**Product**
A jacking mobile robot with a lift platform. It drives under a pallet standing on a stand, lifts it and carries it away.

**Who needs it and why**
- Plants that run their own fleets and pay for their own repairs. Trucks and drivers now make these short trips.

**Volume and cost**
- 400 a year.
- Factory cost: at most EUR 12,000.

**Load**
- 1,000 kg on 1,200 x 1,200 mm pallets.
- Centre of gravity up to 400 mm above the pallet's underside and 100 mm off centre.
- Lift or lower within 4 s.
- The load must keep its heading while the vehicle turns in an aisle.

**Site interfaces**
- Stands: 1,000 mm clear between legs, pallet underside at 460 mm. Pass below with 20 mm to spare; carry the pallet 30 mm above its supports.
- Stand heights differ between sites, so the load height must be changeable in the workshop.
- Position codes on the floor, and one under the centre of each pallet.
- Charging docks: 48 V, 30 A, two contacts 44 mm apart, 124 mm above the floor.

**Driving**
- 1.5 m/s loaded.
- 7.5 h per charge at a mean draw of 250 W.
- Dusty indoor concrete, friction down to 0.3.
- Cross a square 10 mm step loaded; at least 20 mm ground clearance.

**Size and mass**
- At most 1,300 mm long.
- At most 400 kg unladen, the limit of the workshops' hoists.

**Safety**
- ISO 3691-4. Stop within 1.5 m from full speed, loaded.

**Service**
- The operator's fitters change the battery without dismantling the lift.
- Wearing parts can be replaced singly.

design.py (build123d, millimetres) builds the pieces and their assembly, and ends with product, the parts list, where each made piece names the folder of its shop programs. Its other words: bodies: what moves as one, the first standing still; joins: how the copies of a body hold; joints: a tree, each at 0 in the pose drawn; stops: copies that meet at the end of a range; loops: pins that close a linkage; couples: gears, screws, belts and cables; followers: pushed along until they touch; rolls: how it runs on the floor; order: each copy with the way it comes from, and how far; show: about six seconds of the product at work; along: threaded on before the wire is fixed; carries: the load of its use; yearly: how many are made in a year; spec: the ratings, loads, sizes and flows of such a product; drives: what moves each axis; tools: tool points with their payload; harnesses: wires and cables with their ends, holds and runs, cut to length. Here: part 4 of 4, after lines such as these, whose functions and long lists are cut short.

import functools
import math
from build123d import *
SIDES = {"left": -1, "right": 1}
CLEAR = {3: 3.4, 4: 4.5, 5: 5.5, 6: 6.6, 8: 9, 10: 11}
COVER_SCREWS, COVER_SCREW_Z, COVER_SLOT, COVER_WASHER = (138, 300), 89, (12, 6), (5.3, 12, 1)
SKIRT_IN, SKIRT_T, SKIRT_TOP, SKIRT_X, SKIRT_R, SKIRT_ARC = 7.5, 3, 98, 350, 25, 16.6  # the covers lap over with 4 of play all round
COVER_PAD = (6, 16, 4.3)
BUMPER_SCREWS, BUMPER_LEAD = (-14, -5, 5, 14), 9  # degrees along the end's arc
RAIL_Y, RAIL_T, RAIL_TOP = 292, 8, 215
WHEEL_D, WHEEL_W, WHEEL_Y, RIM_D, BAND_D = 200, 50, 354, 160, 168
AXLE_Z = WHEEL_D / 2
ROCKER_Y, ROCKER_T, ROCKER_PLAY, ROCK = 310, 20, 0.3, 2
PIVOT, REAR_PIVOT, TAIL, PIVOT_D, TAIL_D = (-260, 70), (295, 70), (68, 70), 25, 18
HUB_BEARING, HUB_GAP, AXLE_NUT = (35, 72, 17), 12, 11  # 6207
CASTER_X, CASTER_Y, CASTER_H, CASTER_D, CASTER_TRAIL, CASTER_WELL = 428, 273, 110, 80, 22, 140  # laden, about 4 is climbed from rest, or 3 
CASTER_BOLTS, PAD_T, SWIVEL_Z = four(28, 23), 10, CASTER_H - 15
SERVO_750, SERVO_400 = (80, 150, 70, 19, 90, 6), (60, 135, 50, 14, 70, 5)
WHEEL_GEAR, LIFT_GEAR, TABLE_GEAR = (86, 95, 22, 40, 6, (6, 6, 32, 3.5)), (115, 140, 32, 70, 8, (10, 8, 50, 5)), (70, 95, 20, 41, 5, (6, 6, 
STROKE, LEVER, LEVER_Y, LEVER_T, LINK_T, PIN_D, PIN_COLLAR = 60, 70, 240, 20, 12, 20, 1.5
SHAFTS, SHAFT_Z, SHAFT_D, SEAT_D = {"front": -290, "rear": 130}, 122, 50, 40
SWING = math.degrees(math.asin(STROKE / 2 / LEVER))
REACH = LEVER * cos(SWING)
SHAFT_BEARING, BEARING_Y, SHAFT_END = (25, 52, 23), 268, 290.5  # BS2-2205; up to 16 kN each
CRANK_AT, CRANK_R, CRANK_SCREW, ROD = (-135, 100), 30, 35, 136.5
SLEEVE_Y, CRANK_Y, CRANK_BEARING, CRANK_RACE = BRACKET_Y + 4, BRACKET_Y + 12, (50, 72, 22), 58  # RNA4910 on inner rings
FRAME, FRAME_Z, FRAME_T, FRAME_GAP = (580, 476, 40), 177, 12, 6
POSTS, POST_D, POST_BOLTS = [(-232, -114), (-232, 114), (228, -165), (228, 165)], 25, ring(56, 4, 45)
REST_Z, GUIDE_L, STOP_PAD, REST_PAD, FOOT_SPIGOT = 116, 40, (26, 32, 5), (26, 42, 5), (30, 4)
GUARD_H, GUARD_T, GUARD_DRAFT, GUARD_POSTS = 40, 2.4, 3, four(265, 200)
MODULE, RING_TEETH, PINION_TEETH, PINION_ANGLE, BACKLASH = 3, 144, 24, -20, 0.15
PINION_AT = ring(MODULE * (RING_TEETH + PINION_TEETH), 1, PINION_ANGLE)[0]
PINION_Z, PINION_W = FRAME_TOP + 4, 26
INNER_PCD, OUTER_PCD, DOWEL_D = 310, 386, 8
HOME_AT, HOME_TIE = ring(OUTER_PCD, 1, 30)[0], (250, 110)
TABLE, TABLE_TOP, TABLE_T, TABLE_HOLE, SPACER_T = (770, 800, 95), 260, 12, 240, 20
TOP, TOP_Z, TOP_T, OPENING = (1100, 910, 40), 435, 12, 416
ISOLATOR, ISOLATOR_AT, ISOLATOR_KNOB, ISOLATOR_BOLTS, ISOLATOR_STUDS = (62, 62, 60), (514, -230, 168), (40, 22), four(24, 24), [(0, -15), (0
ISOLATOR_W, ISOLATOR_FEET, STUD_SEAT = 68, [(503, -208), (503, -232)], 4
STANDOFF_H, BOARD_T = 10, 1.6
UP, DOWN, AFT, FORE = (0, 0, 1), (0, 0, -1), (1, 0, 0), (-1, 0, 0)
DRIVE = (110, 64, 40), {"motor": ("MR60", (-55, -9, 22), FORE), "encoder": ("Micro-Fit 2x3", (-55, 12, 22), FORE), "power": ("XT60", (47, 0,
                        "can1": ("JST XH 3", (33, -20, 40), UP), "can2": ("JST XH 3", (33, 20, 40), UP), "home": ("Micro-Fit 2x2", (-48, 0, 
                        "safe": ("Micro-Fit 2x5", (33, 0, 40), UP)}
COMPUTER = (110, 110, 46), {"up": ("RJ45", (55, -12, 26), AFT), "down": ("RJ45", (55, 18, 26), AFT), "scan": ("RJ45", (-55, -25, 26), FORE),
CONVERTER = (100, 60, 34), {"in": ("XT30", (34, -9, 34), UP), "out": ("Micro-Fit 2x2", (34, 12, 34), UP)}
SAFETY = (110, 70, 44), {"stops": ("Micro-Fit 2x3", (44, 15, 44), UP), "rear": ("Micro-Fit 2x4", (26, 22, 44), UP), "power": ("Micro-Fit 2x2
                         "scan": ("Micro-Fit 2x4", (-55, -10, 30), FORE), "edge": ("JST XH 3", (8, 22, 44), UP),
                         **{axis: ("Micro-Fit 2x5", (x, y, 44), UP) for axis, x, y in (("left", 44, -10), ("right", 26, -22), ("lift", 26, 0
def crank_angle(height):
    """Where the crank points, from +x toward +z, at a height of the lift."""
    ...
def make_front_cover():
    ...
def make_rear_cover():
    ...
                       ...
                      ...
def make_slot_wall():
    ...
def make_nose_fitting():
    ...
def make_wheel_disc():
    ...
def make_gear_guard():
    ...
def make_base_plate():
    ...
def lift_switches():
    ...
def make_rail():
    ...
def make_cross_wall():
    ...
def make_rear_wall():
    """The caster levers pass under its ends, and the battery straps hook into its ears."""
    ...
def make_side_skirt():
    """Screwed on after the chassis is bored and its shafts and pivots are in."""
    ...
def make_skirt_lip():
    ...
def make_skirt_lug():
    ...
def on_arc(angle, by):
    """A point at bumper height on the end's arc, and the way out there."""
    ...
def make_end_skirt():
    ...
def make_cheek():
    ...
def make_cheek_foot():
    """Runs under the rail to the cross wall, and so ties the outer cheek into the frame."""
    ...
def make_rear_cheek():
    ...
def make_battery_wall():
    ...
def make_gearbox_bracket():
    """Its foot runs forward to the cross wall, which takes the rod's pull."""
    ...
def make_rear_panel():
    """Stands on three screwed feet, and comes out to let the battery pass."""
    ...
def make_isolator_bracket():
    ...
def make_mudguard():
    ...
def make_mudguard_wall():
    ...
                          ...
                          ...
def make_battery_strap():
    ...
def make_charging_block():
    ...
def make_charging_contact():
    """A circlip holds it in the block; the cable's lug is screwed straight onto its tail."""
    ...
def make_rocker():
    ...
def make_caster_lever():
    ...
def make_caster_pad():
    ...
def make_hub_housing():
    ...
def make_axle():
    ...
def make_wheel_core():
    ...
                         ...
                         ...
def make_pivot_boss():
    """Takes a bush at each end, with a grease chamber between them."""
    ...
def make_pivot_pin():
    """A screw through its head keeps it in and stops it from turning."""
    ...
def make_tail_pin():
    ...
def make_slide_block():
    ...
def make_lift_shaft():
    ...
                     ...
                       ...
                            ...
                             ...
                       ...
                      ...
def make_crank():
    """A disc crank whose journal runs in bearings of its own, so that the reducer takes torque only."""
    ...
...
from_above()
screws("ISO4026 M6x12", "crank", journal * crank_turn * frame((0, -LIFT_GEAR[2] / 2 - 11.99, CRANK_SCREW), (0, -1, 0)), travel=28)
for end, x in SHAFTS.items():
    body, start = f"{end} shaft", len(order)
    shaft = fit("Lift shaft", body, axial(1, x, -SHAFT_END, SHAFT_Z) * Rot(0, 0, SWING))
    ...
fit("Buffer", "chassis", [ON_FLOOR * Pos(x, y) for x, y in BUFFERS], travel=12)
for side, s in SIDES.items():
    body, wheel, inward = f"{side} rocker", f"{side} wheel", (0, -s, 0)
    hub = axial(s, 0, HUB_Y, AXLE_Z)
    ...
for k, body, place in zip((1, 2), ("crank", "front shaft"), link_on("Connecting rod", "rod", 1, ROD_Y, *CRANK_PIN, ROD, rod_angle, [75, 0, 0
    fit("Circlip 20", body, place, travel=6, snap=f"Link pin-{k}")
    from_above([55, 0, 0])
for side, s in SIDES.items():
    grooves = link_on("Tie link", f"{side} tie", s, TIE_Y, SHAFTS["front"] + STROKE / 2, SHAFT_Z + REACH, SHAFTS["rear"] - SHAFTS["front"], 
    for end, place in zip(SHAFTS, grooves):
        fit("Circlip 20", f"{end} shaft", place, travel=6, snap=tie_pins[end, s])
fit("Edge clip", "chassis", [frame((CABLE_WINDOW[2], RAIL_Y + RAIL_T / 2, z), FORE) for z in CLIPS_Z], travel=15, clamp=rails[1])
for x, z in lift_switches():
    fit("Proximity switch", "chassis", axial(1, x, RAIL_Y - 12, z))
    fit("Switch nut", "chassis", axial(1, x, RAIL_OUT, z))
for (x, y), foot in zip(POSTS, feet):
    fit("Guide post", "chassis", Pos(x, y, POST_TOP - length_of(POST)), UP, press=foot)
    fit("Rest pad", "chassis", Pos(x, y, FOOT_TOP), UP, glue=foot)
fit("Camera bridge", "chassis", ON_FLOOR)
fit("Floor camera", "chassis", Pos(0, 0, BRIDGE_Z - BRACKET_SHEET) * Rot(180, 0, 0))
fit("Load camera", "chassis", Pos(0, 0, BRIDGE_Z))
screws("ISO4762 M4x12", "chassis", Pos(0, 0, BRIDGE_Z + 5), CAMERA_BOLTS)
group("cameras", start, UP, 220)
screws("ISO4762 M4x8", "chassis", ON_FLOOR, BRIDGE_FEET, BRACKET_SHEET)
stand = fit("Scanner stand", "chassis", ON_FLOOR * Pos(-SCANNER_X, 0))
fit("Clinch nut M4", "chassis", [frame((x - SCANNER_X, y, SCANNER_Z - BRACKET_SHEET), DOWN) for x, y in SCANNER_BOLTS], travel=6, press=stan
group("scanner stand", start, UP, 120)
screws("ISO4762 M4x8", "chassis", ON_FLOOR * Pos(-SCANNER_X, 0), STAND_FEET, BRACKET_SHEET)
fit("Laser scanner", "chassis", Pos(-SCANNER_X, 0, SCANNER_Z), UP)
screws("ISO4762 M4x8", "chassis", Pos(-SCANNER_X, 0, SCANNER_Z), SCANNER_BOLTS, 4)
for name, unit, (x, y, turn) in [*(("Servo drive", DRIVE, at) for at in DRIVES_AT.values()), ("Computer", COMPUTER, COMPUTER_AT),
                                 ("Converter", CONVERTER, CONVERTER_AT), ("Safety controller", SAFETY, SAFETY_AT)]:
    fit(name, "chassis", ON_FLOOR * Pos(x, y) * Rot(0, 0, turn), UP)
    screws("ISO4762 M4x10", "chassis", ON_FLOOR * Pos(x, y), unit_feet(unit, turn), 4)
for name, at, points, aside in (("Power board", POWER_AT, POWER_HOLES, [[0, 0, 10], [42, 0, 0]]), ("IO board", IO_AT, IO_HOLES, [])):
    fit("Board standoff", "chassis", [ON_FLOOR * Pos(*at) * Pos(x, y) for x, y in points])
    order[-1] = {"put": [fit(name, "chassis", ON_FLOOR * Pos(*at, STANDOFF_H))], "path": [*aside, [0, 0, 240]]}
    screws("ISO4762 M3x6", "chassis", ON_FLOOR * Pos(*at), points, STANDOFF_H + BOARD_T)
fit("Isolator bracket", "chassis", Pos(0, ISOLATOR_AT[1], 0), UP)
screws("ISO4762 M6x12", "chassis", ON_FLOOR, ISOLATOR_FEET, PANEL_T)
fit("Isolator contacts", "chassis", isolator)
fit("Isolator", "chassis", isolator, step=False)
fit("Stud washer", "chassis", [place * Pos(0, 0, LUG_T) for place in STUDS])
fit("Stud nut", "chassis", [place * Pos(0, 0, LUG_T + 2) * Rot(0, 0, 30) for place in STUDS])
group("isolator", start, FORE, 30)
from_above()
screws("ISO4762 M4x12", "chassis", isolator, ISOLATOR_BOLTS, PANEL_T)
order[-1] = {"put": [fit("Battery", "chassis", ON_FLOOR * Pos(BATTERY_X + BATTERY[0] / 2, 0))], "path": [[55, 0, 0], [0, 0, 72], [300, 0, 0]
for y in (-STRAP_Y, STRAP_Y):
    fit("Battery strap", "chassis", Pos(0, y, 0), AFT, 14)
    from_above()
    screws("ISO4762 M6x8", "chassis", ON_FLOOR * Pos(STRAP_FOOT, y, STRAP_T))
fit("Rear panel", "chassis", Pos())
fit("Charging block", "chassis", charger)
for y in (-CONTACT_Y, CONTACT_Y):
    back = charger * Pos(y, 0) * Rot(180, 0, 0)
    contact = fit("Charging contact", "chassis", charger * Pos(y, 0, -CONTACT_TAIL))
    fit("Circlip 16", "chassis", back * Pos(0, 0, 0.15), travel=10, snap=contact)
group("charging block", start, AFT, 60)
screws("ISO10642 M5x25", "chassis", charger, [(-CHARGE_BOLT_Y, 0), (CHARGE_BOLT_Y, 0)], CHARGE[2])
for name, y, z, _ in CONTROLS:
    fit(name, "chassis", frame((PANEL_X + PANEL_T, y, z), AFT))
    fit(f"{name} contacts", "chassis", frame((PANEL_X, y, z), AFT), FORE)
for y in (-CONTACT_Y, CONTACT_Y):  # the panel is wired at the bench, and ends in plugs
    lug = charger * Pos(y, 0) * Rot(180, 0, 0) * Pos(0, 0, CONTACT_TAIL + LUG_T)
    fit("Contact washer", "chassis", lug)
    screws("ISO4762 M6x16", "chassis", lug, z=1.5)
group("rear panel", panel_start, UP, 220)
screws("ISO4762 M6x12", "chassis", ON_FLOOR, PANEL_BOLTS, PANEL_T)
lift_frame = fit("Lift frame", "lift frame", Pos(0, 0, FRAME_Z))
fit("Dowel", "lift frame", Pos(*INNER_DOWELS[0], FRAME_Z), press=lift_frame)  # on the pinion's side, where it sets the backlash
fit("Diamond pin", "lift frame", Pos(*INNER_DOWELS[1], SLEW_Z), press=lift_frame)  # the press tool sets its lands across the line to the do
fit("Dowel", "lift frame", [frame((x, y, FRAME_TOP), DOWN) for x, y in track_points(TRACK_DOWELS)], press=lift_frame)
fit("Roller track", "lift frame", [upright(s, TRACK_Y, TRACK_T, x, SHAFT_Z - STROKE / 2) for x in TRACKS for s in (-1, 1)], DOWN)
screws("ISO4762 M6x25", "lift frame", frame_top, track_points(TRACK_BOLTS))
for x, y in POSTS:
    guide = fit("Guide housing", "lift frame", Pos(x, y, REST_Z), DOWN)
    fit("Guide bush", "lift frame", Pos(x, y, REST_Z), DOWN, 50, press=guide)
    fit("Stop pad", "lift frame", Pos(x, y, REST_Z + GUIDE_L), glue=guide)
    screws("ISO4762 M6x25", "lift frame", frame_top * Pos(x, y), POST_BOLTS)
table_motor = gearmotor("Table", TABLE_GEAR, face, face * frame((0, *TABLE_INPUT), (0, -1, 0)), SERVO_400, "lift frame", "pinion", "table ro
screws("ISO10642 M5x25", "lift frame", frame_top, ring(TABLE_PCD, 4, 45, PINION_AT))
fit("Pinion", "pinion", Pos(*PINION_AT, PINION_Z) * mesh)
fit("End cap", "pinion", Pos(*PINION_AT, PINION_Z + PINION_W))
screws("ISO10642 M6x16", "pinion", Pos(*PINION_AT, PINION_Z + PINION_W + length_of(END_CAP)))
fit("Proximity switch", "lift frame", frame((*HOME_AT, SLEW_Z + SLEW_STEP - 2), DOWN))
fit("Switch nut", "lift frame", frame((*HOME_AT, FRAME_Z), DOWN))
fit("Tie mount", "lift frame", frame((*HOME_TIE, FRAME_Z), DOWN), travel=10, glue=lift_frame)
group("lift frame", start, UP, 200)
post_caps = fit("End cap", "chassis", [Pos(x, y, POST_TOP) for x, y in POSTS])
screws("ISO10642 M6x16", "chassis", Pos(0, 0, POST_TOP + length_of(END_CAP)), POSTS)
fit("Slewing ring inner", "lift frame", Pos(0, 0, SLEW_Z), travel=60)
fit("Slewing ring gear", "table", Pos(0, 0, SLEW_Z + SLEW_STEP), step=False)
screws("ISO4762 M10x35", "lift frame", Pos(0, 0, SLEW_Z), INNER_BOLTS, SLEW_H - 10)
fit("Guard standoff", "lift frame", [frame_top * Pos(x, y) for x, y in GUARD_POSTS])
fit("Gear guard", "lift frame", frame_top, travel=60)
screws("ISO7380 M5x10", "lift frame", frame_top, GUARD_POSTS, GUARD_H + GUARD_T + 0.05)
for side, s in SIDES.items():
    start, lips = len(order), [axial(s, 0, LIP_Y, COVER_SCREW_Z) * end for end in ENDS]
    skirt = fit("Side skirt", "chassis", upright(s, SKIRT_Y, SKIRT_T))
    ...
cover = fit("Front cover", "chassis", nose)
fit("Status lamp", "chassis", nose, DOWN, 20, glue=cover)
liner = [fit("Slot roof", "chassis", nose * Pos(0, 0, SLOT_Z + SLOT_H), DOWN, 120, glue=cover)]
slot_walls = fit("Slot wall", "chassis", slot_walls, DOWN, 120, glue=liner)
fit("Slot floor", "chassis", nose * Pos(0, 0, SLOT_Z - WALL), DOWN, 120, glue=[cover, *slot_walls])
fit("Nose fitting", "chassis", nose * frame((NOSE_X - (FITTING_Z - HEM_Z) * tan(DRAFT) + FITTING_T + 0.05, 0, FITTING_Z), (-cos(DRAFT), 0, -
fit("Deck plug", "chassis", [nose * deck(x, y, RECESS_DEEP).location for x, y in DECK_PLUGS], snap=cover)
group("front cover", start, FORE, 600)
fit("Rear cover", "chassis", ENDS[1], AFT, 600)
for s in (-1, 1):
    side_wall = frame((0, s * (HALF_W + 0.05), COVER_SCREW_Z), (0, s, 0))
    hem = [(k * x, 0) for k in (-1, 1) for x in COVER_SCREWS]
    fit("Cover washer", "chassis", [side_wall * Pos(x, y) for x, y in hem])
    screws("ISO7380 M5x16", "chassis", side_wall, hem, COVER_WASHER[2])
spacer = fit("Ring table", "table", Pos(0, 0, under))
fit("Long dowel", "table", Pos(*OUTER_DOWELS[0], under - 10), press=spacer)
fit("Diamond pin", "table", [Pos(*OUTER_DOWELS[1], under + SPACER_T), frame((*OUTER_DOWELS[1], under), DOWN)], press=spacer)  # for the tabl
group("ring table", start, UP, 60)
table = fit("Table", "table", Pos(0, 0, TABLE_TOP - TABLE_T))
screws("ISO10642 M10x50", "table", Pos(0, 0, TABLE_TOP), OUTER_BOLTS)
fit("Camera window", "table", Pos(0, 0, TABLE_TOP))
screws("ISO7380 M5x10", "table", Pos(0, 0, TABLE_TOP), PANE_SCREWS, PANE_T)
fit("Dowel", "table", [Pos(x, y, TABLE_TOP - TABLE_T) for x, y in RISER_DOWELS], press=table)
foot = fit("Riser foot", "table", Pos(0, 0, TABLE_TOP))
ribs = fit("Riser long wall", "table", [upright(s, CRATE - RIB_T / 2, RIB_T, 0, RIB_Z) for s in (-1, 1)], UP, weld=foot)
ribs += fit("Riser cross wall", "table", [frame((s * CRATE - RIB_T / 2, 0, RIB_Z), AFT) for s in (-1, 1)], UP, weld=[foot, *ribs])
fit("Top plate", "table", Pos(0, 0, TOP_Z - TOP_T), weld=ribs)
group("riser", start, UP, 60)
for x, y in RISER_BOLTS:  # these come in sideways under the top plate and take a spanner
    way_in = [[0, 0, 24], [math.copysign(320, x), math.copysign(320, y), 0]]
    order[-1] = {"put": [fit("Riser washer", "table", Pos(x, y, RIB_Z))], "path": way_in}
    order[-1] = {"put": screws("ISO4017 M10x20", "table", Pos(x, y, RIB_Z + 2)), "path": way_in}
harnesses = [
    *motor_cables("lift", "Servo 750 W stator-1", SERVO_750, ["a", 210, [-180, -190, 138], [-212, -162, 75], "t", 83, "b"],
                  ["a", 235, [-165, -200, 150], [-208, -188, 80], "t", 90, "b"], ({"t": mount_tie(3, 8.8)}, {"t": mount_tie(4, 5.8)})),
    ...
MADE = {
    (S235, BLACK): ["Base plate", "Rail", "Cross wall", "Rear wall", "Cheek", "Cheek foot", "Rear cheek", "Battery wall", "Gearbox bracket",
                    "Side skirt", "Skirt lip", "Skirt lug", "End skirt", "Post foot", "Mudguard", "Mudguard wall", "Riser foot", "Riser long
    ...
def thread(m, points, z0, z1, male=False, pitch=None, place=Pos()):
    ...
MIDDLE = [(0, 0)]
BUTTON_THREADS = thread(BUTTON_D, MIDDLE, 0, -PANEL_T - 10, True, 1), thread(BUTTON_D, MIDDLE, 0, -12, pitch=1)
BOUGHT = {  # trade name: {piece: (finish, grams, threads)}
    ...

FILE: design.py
    "code-reading camera with ring light, PoE 4 W": {"Load camera": ("black paint", 130)},
    "safety laser scanner 270 degrees 24 V 4 W, four switched fields": {"Laser scanner": ("black plastic", 300)},
    "rubber safety edge 8k2 on a bent aluminium rail": {
        "Safety edge": ("black rubber", 600, [t for a in BUMPER_SCREWS for t in thread(4, MIDDLE, 0, 8, place=frame(*on_arc(a, SKIRT_IN)))])},
    "LED status light strip 24 V 1 W, smoked lens": {"Status lamp": ("#3a1c14 plastic", 25)},
    "self-adhesive cable tie mount 20x20": {"Tie mount": ("white plastic", 1)},
    "edge clip with steel claws and cable tie bridge, for 6 to 9 mm plate": {"Edge clip": ("black plastic", 2)},
    "rubber washer 26x32x5, 70 Shore A": {"Stop pad": ("black rubber", 2)},
    "rubber washer 26x42x5, 70 Shore A": {"Rest pad": ("black rubber", 5)},
    "ISO7089 M10": {"Riser washer": ()},
    "CLINCH M4": {"Clinch nut M4": ()},
    "CLINCH M5": {"Clinch nut M5": ()},
    "rubber blanking plug 8": {"Deck plug": ("#a83c18 rubber", 0.4)},
    "inductive proximity switch M12 PNP 24 V, 4 mm range": {"Proximity switch": ("steel", 25, thread(12, MIDDLE, 0, 36, True))},
    "emergency stop button 22 mm, 2 NC": {"Stop button": ("red plastic", 35, BUTTON_THREADS[0]), "Stop button contacts": ("black plastic", 45, BUTTON_THREADS[1])},
    "push button 22 mm, 1 NO": {"Reset button": ("blue plastic", 25, BUTTON_THREADS[0]), "Reset button contacts": ("black plastic", 40, BUTTON_THREADS[1])},
    "rotary battery isolator switch 60 V DC 125 A, 62 square, M8 studs, with a late-make, early-break auxiliary contact": {
        "Isolator": ("red plastic", 25),
        "Isolator contacts": ("grey plastic", 380, thread(4, ISOLATOR_BOLTS, 0, -10) + thread(8, ISOLATOR_STUDS, -ISOLATOR[2] - STUD_SEAT, -ISOLATOR[2] - 17, True))},
    "hold-to-run push button 22 mm, spring return, 2 NO": {"Release switch": ("black plastic", 30, BUTTON_THREADS[0]), "Release switch contacts": ("black plastic", 40, BUTTON_THREADS[1])},
    "shrouded two-pole charging socket 22 mm, 60 V DC 20 A, with cap": {
        "Service socket": ("black plastic", 30, BUTTON_THREADS[0]), "Service socket contacts": ("black plastic", 40, BUTTON_THREADS[1])},
}
pieces = {name: {"folder": name.lower().replace(" ", "_"), "material": material, "finish": finish} for (material, finish), names in MADE.items() for name in names}
pieces |= {name: {"bought": trade, **dict(zip(("finish", "grams", "threads"), facts))} for trade, parts in BOUGHT.items() for name, facts in parts.items()}
pieces |= {name: {"bought": size} for name, size in SCREWS.items()}
pieces["Rail"]["threads"] = thread(12, lift_switches(), RAIL_T, 0)
pieces["Lift frame"]["threads"] = thread(12, [HOME_AT], FRAME_T, 0)
for name in ("Hex bolt M10x20", "Riser washer", "Countersunk screw M4x12", "Countersunk screw M10x50"):
    pieces[name]["finish"] = "blackened steel"
for name in ("Button screw M5x10", "Button screw M5x16"):
    pieces[name]["finish"] = "zinc steel"

ACROSS = (0, -1, 0)  # wheels turn forward about it, and levers upward
CRANK_SWING = round(crank_angle(0) - crank_angle(STROKE), 2)


def hinge(name, on, at, axis, moves=None, **more):
    return {"name": name, "type": "hinge", "on": on, "moves": moves or name, "at": list(at), "axis": list(axis), **more}


joints = [{"name": "lift", "type": "slide", "on": "chassis", "moves": "lift frame", "at": [0, 0, FRAME_Z], "axis": UP, "range": [0, STROKE]},
          hinge("table", "lift frame", (0, 0, TABLE_TOP), UP),
          hinge("pinion", "lift frame", (*PINION_AT, PINION_Z), UP),
          hinge("table rotor", "lift frame", spot(places["Servo 400 W rotor"][0]), ACROSS),
          hinge("crank", "chassis", (CRANK_AT[0], CRANK_Y, CRANK_AT[1]), (0, 1, 0), range=[0, CRANK_SWING]),
          hinge("lift rotor", "chassis", spot(places["Servo 750 W rotor"][0]), (0, 1, 0)),
          hinge("rod", "crank", (CRANK_PIN[0], ROD_Y, CRANK_PIN[1]), ACROSS)]
loops = [{"between": ["rod", "front shaft"], "at": [ARM_PIN[0], ROD_Y, ARM_PIN[1]], "axis": ACROSS}]
# Motors and reducers turn through keys and clamping hubs
couples = [{"follows": "pinion", "drive": "table", "ratio": -RING_TEETH / PINION_TEETH, "between": ["Pinion-1", "Slewing ring gear-1"]},
           {"follows": "table rotor", "drive": "pinion", "ratio": 50, "between": ["Table reducer input-1", "Table reducer output-1"], "unit": True},
           {"follows": "lift rotor", "drive": "crank", "ratio": 300, "between": ["Lift reducer input-1", "Lift reducer output-1"], "unit": True}]
drives = [{"joint": "crank", "by": ["Servo 750 W stator-1", "Servo 750 W rotor-1"], "rated": 400, "peak": 640, "speed": 60, "brake": True},
          {"joint": "table", "by": ["Servo 400 W stator-1", "Servo 400 W rotor-1"], "rated": 300, "peak": 600, "speed": 45, "brake": True}]
rolling = []
for end, x in SHAFTS.items():
    joints.append(hinge(f"{end} shaft", "chassis", (x, 0, SHAFT_Z), ACROSS, range=[0, round(2 * SWING, 2)]))
    joints += [hinge(f"{end} {side} roller", f"{end} shaft", (x + REACH, s * LEVER_Y, SHAFT_Z - STROKE / 2), ACROSS) for side, s in SIDES.items()]
followers = [{"joint": "lift", "between": ["Roller track-2", "Roller-2"], "toward": -1}]
for k, (side, s) in enumerate(SIDES.items(), 1):
    joints += [hinge(f"{side} tie", "front shaft", (SHAFTS["front"] + STROKE / 2, s * TIE_Y, SHAFT_Z + REACH), ACROSS),
               hinge(f"{side} rocker", "chassis", (PIVOT[0], s * (ROCKER_Y + ROCKER_T / 2), PIVOT[1]), ACROSS, range=[-ROCK, ROCK], holds_by="load"),
               hinge(f"{side} lever", "chassis", (REAR_PIVOT[0], s * CASTER_Y, REAR_PIVOT[1]), ACROSS),
               hinge(f"{side} block", f"{side} rocker", (TAIL[0], s * CASTER_Y, TAIL[1]), ACROSS),
               hinge(f"{side} wheel", f"{side} rocker", (0, s * (WHEEL_Y + WHEEL_W / 2), AXLE_Z), ACROSS),
               hinge(f"{side} rotor", f"{side} rocker", spot(places["Servo 750 W rotor"][k]), ACROSS)]
    loops.append({"between": [f"{side} tie", "rear shaft"], "at": [SHAFTS["rear"] + STROKE / 2, s * TIE_Y, SHAFT_Z + REACH], "axis": ACROSS})
    loops.append({"between": [f"{side} lever", f"{side} block"], "type": "slot", "at": [TAIL[0], s * CASTER_Y, TAIL[1]], "axis": ACROSS, "along": AFT})
    couples.append({"follows": f"{side} rotor", "drive": f"{side} wheel", "ratio": 20, "between": [f"Wheel reducer input-{k}", f"Wheel reducer output-{k}"], "unit": True})
    drives.append({"joint": f"{side} wheel", "by": [f"Servo 750 W stator-{k + 1}", f"Servo 750 W rotor-{k + 1}"], "rated": 44, "peak": 115, "speed": 860, "brake": True})
    rolling.append([f"{side} wheel", f"Tyre-{k}"])
    for end, on, x in (("front", f"{side} rocker", -CASTER_X), ("rear", f"{side} lever", CASTER_X)):
        name = f"{end} {side}"
        joints += [hinge(f"{name} swivel", on, (x, s * CASTER_Y, SWIVEL_Z), UP, f"{name} fork"),
                   hinge(f"{name} caster", f"{name} fork", (x + CASTER_TRAIL, s * CASTER_Y, CASTER_D / 2), ACROSS)]
        rolling.append([f"{name} caster", *bodies[f"{name} caster"]])


def copies(name, piece):
    return [place * piece for place in places[name]]


if __name__ == "__main__":
    assembly = Compound(children=[
        *copies("Base plate", make_base_plate()),  # Base plate
        *copies("Rail", make_rail()),  # Rail
        *copies("Cross wall", make_cross_wall()),  # Cross wall
        *copies("Gearbox bracket", make_gearbox_bracket()),  # Gearbox bracket
        *copies("Cheek", make_cheek()),  # Cheek
        *copies("Cheek foot", make_cheek_foot()),  # Cheek foot
        *copies("Battery wall", make_battery_wall()),  # Battery wall
        *copies("Rear wall", make_rear_wall()),  # Rear wall
        *copies("Rear cheek", make_rear_cheek()),  # Rear cheek
        *copies("Skirt lug", make_skirt_lug()),  # Skirt lug
        *copies("Skirt lip", make_skirt_lip()),  # Skirt lip

        *copies("Isolator bracket", make_isolator_bracket()),  # Isolator bracket
        *copies("Countersunk screw M4x8", make_screw("ISO10642 M4x8")),  # Countersunk screw M4x8
        *copies("Rear panel", make_rear_panel()),  # Rear panel
        *copies("Side skirt", make_side_skirt()),  # Side skirt
        *copies("Clinch nut M5", make_clinch_nut(5)),  # Clinch nut M5
        *copies("End skirt", make_end_skirt()),  # End skirt
        *copies("Safety edge", make_safety_edge()),  # Safety edge
        *copies("Cap screw M4x10", make_screw("ISO4762 M4x10")),  # Cap screw M4x10
        *copies("Tie mount", make_tie_mount()),  # Tie mount
        *copies("Edge clip", make_edge_clip()),  # Edge clip
        *copies("Lift reducer", make_reducer_case(LIFT_GEAR)),  # Lift reducer
        *copies("Lift reducer output", make_reducer_output(LIFT_GEAR, LIFT_GEAR[1] - 45.2)),  # Lift reducer output
        *copies("Lift reducer input", make_reducer_input(SERVO_750, 45)),  # Lift reducer input
        *copies("Lift key", make_key(LIFT_GEAR)),  # Lift key
        *copies("Cap screw M8x25", make_screw("ISO4762 M8x25")),  # Cap screw M8x25
        *copies("Servo 750 W stator", make_servo_case(SERVO_750)),  # Servo 750 W stator
        *copies("Servo 750 W rotor", make_servo_rotor(SERVO_750)),  # Servo 750 W rotor
        *copies("Cap screw M6x20", make_screw("ISO4762 M6x20")),  # Cap screw M6x20
        *copies("Crank sleeve", make_crank_sleeve()),  # Crank sleeve
        *copies("Crank bearing outer", make_ring(CRANK_RACE + 0.05, *CRANK_BEARING[1:])),  # Crank bearing outer
        *copies("Crank bearing inner", make_ring(CRANK_BEARING[0], CRANK_RACE, CRANK_BEARING[2])),  # Crank bearing inner
        *copies("Crank spacer", make_crank_spacer()),  # Crank spacer
        *copies("Crank", make_crank()),  # Crank
        *copies("Link pin", make_link_pin()),  # Link pin
        *copies("Set screw M6x12", make_screw("ISO4026 M6x12")),  # Set screw M6x12
        *copies("Lift shaft", make_lift_shaft()),  # Lift shaft
        *copies("Drive arm", make_drive_arm()),  # Drive arm
        *copies("Arm spacer", make_arm_spacer()),  # Arm spacer
        *copies("Bell crank", make_bell_crank()),  # Bell crank
        *copies("Circlip 32", make_circlip(30.3, 1.5, 40)),  # Circlip 32
        *copies("Roller stud", make_roller_stud()),  # Roller stud
        *copies("Roller", make_roller_ring()),  # Roller
        *copies("Roller nut", make_nut(16, 24, 8)),  # Roller nut
        *copies("Bearing housing", make_bearing_housing()),  # Bearing housing
        *copies("Floating housing", make_floating_housing()),  # Floating housing
        *copies("Circlip 52", make_circlip(47, 2, 55)),  # Circlip 52
        *copies("Shaft bearing outer", make_bearing_ring(SHAFT_BEARING, True)),  # Shaft bearing outer
        *copies("Shaft bearing inner", make_bearing_ring(SHAFT_BEARING, False)),  # Shaft bearing inner
        *copies("Countersunk screw M6x16", make_screw("ISO10642 M6x16")),  # Countersunk screw M6x16
        *copies("Buffer", make_buffer()),  # Buffer
        *copies("Rocker", make_rocker()),  # Rocker
        *copies("Caster pad", make_caster_pad()),  # Caster pad
        *copies("Pivot bush", make_pivot_bush()),  # Pivot bush
        *copies("Hub housing", make_hub_housing()),  # Hub housing
        *copies("Hub bearing outer", make_bearing_ring(HUB_BEARING, True)),  # Hub bearing outer
        *copies("Hub bearing inner", make_bearing_ring(HUB_BEARING, False)),  # Hub bearing inner
        *copies("Outer spacer", make_outer_spacer()),  # Outer spacer
        *copies("Axle", make_axle()),  # Axle
        *copies("Inner spacer", make_inner_spacer()),  # Inner spacer
        *copies("Axle nut", make_locknut()),  # Axle nut
        *copies("Caster plate", make_caster_plate()),  # Caster plate
        *copies("Caster fork", make_caster_fork()),  # Caster fork
        *copies("Caster wheel", make_caster_wheel()),  # Caster wheel
        *copies("Button screw M8x20", make_screw("ISO7380 M8x20")),  # Button screw M8x20
        *copies("Pivot pin", make_pivot_pin()),  # Pivot pin
        *copies("Pivot boss", make_pivot_boss()),  # Pivot boss
        *copies("Grease nipple", make_grease_nipple()),  # Grease nipple
        *copies("Caster lever", make_caster_lever()),  # Caster lever
        *copies("Tail pin", make_tail_pin()),  # Tail pin
        *copies("Slide block", make_slide_block()),  # Slide block
        *copies("Block bush", make_ring(PIN_D, PIN_D + 3, ROCKER_T)),  # Block bush
        *copies("Cap screw M5x10", make_screw("ISO4762 M5x10")),  # Cap screw M5x10
        *copies("Wheel reducer", make_reducer_case(WHEEL_GEAR)),  # Wheel reducer
        *copies("Wheel reducer output", make_reducer_output(WHEEL_GEAR, WHEEL_GEAR[1] - 45.2)),  # Wheel reducer output
        *copies("Wheel reducer input", make_reducer_input(SERVO_750, 45)),  # Wheel reducer input
        *copies("Wheel key", make_key(WHEEL_GEAR)),  # Wheel key
        *copies("Cap screw M6x16", make_screw("ISO4762 M6x16")),  # Cap screw M6x16
        *copies("Wheel core", make_wheel_core()),  # Wheel core
        *copies("Tyre band", make_ring(RIM_D, BAND_D, WHEEL_W)),  # Tyre band
        *copies("Tyre", make_tyre()),  # Tyre
        *copies("Cap screw M8x16", make_screw("ISO4762 M8x16")),  # Cap screw M8x16
        *copies("Wheel disc", make_wheel_disc()),  # Wheel disc
        *copies("Countersunk screw M4x12", make_screw("ISO10642 M4x12")),  # Countersunk screw M4x12
        *copies("Mudguard", make_mudguard()),  # Mudguard
        *copies("Mudguard wall", make_mudguard_wall()),  # Mudguard wall
        *copies("Connecting rod", make_connecting_rod()),  # Connecting rod
        *copies("Link bush", make_ring(PIN_D, PIN_D + 3, LINK_T)),  # Link bush
        *copies("Circlip 20", make_circlip(19)),  # Circlip 20
        *copies("Tie link", make_tie_link()),  # Tie link
        *copies("Proximity switch", make_proximity_switch()),  # Proximity switch
        *copies("Switch nut", make_nut(12, 18, 6)),  # Switch nut
        *copies("Post foot", make_post_foot()),  # Post foot
        *copies("Guide post", make_guide_post()),  # Guide post
        *copies("Stop pad", make_ring(*STOP_PAD)),  # Stop pad
        *copies("Rest pad", make_ring(*REST_PAD)),  # Rest pad
        *copies("Camera bridge", make_camera_bridge()),  # Camera bridge
        *copies("Floor camera", make_camera(4)),  # Floor camera
        *copies("Load camera", make_camera(CLEAR[4])),  # Load camera
        *copies("Cap screw M4x12", make_screw("ISO4762 M4x12")),  # Cap screw M4x12
        *copies("Cap screw M4x8", make_screw("ISO4762 M4x8")),  # Cap screw M4x8
        *copies("Scanner stand", make_scanner_stand()),  # Scanner stand
        *copies("Clinch nut M4", make_clinch_nut(4)),  # Clinch nut M4
        *copies("Laser scanner", make_laser_scanner()),  # Laser scanner
        *copies("Servo drive", make_unit(DRIVE)),  # Servo drive
        *copies("Computer", make_unit(COMPUTER)),  # Computer
        *copies("Converter", make_unit(CONVERTER)),  # Converter
        *copies("Safety controller", make_unit(SAFETY)),  # Safety controller
        *copies("Board standoff", make_standoff(3, 5.5, STANDOFF_H)),  # Board standoff
        *copies("Power board", make_power_board()),  # Power board
        *copies("Cap screw M3x6", make_screw("ISO4762 M3x6")),  # Cap screw M3x6
        *copies("IO board", make_io_board()),  # IO board
        *copies("Charging block", make_charging_block()),  # Charging block
        *copies("Charging contact", make_charging_contact()),  # Charging contact
        *copies("Circlip 16", make_circlip(15.2, 1, 21)),  # Circlip 16
        *copies("Contact washer", make_ring(6.4, 14, 1.5)),  # Contact washer
        *copies("Cap screw M6x12", make_screw("ISO4762 M6x12")),  # Cap screw M6x12
        *copies("Countersunk screw M5x25", make_screw("ISO10642 M5x25")),  # Countersunk screw M5x25
        *copies("Battery", make_battery()),  # Battery
        *copies("Battery strap", make_battery_strap()),  # Battery strap
        *copies("Cap screw M6x8", make_screw("ISO4762 M6x8")),  # Cap screw M6x8
        *copies("Stop button", make_button_head("stop")),  # Stop button
        *copies("Stop button contacts", make_contact_block()),  # Stop button contacts
        *copies("Isolator", make_isolator_knob()),  # Isolator
        *copies("Isolator contacts", make_isolator_body()),  # Isolator contacts
        *copies("Stud washer", make_ring(8.4, 18, 2)),  # Stud washer
        *copies("Stud nut", make_nut(8, 13, 6.8)),  # Stud nut
        *copies("Reset button", make_button_head("push")),  # Reset button
        *copies("Reset button contacts", make_contact_block()),  # Reset button contacts
        *copies("Service socket", make_button_head("socket")),  # Service socket
        *copies("Service socket contacts", make_contact_block()),  # Service socket contacts
        *copies("Release switch", make_button_head("push")),  # Release switch
        *copies("Release switch contacts", make_contact_block()),  # Release switch contacts
        *copies("Roller track", make_roller_track()),  # Roller track
        *copies("Lift frame", make_lift_frame()),  # Lift frame
        *copies("Guide housing", make_guide_housing()),  # Guide housing
        *copies("Guide bush", make_ring(POST_D, POST_D + 3, GUIDE_L)),  # Guide bush
        *copies("Cap screw M6x25", make_screw("ISO4762 M6x25")),  # Cap screw M6x25
        *copies("Table reducer", make_angle_reducer()),  # Table reducer
        *copies("Table reducer output", make_reducer_output(TABLE_GEAR, 48.3)),  # Table reducer output
        *copies("Table reducer input", make_reducer_input(SERVO_400, 40)),  # Table reducer input
        *copies("Table key", make_key(TABLE_GEAR)),  # Table key
        *copies("Servo 400 W stator", make_servo_case(SERVO_400)),  # Servo 400 W stator
        *copies("Servo 400 W rotor", make_servo_rotor(SERVO_400)),  # Servo 400 W rotor
        *copies("Cap screw M5x20", make_screw("ISO4762 M5x20")),  # Cap screw M5x20
        *copies("Pinion", make_pinion()),  # Pinion
        *copies("End cap", make_end_cap()),  # End cap
        *copies("Slewing ring inner", make_slewing_inner()),  # Slewing ring inner
        *copies("Slewing ring gear", make_slewing_gear()),  # Slewing ring gear
        *copies("Cap screw M10x35", make_screw("ISO4762 M10x35")),  # Cap screw M10x35
        *copies("Guard standoff", make_standoff(5, 10, GUARD_H)),  # Guard standoff
        *copies("Gear guard", make_gear_guard()),  # Gear guard
        *copies("Button screw M5x10", make_screw("ISO7380 M5x10")),  # Button screw M5x10
        *copies("Front cover", make_front_cover()),  # Front cover
        *copies("Status lamp", make_status_lamp()),  # Status lamp
        *copies("Slot roof", make_slot_roof()),  # Slot roof
        *copies("Slot wall", make_slot_wall()),  # Slot wall
        *copies("Slot floor", make_slot_floor()),  # Slot floor
        *copies("Nose fitting", make_nose_fitting()),  # Nose fitting
        *copies("Deck plug", make_deck_plug()),  # Deck plug
        *copies("Rear cover", make_rear_cover()),  # Rear cover
        *copies("Cover pad", make_ring(*COVER_PAD)),  # Cover pad
        *copies("Cover washer", make_ring(*COVER_WASHER)),  # Cover washer
        *copies("Button screw M5x16", make_screw("ISO7380 M5x16")),  # Button screw M5x16
        *copies("Ring table", make_ring_table()),  # Ring table
        *copies("Table", make_table()),  # Table
        *copies("Countersunk screw M10x50", make_screw("ISO10642 M10x50")),  # Countersunk screw M10x50
        *copies("Camera window", make_camera_window()),  # Camera window
        *copies("Dowel", make_ring(0, DOWEL_D, 20)),  # Dowel
        *copies("Long dowel", make_ring(0, DOWEL_D, 40)),  # Long dowel
        *copies("Diamond pin", make_diamond_pin()),  # Diamond pin
        *copies("Riser foot", make_riser_foot()),  # Riser foot
        *copies("Riser long wall", make_riser_long_wall()),  # Riser long wall
        *copies("Riser cross wall", make_riser_cross_wall()),  # Riser cross wall
        *copies("Top plate", make_top_plate()),  # Top plate
        *copies("Riser washer", make_ring(10.5, 20, 2)),  # Riser washer
        *copies("Hex bolt M10x20", make_screw("ISO4017 M10x20")),  # Hex bolt M10x20
    ])

product = {
    "name": "Jacking mobile robot with pallet riser",
    "yearly": 400,
    "pieces": pieces, "bodies": bodies, "joins": joins, "order": order,
    "joints": joints, "loops": loops, "couples": couples, "followers": followers, "drives": drives,
    "stops": [{"joint": "lift", "at": 0, "between": ["Guide housing-1", "Rest pad-1"]}, {"joint": "lift", "at": STROKE, "between": ["Stop pad-1", post_caps[0]]},
              *({"joint": f"{side} rocker", "at": at, "between": [f"Rocker-{k + 1}", f"Buffer-{2 * k + j}"]} for k, side in enumerate(SIDES) for j, at in ((1, ROCK), (2, -ROCK)))],
    "rolls": {"along": FORE, "wheels": rolling},
    "harnesses": harnesses,
    "tools": [{"on": "Top plate-1", "at": [0, 0, TOP_Z], "payload_kg": 1000}],
    "carries": [{"on": ["Top plate-1"], "newtons": 9810}],
    "spec": {"size": [1182, TOP[1], TOP_Z], "grams": 367000, "volts": 48, "watts": 250, "run_hours": 7.4},
    "show": [{"move": {"roll": 400}, "seconds": 1.2}, {"move": {"crank": CRANK_SWING}, "seconds": 1.5}, {"move": {"table": 90}, "seconds": 1.5},
             {"move": {"roll": 0}, "seconds": 1.2}, {"move": {"crank": 0, "table": 0}, "seconds": 1.5}],
}
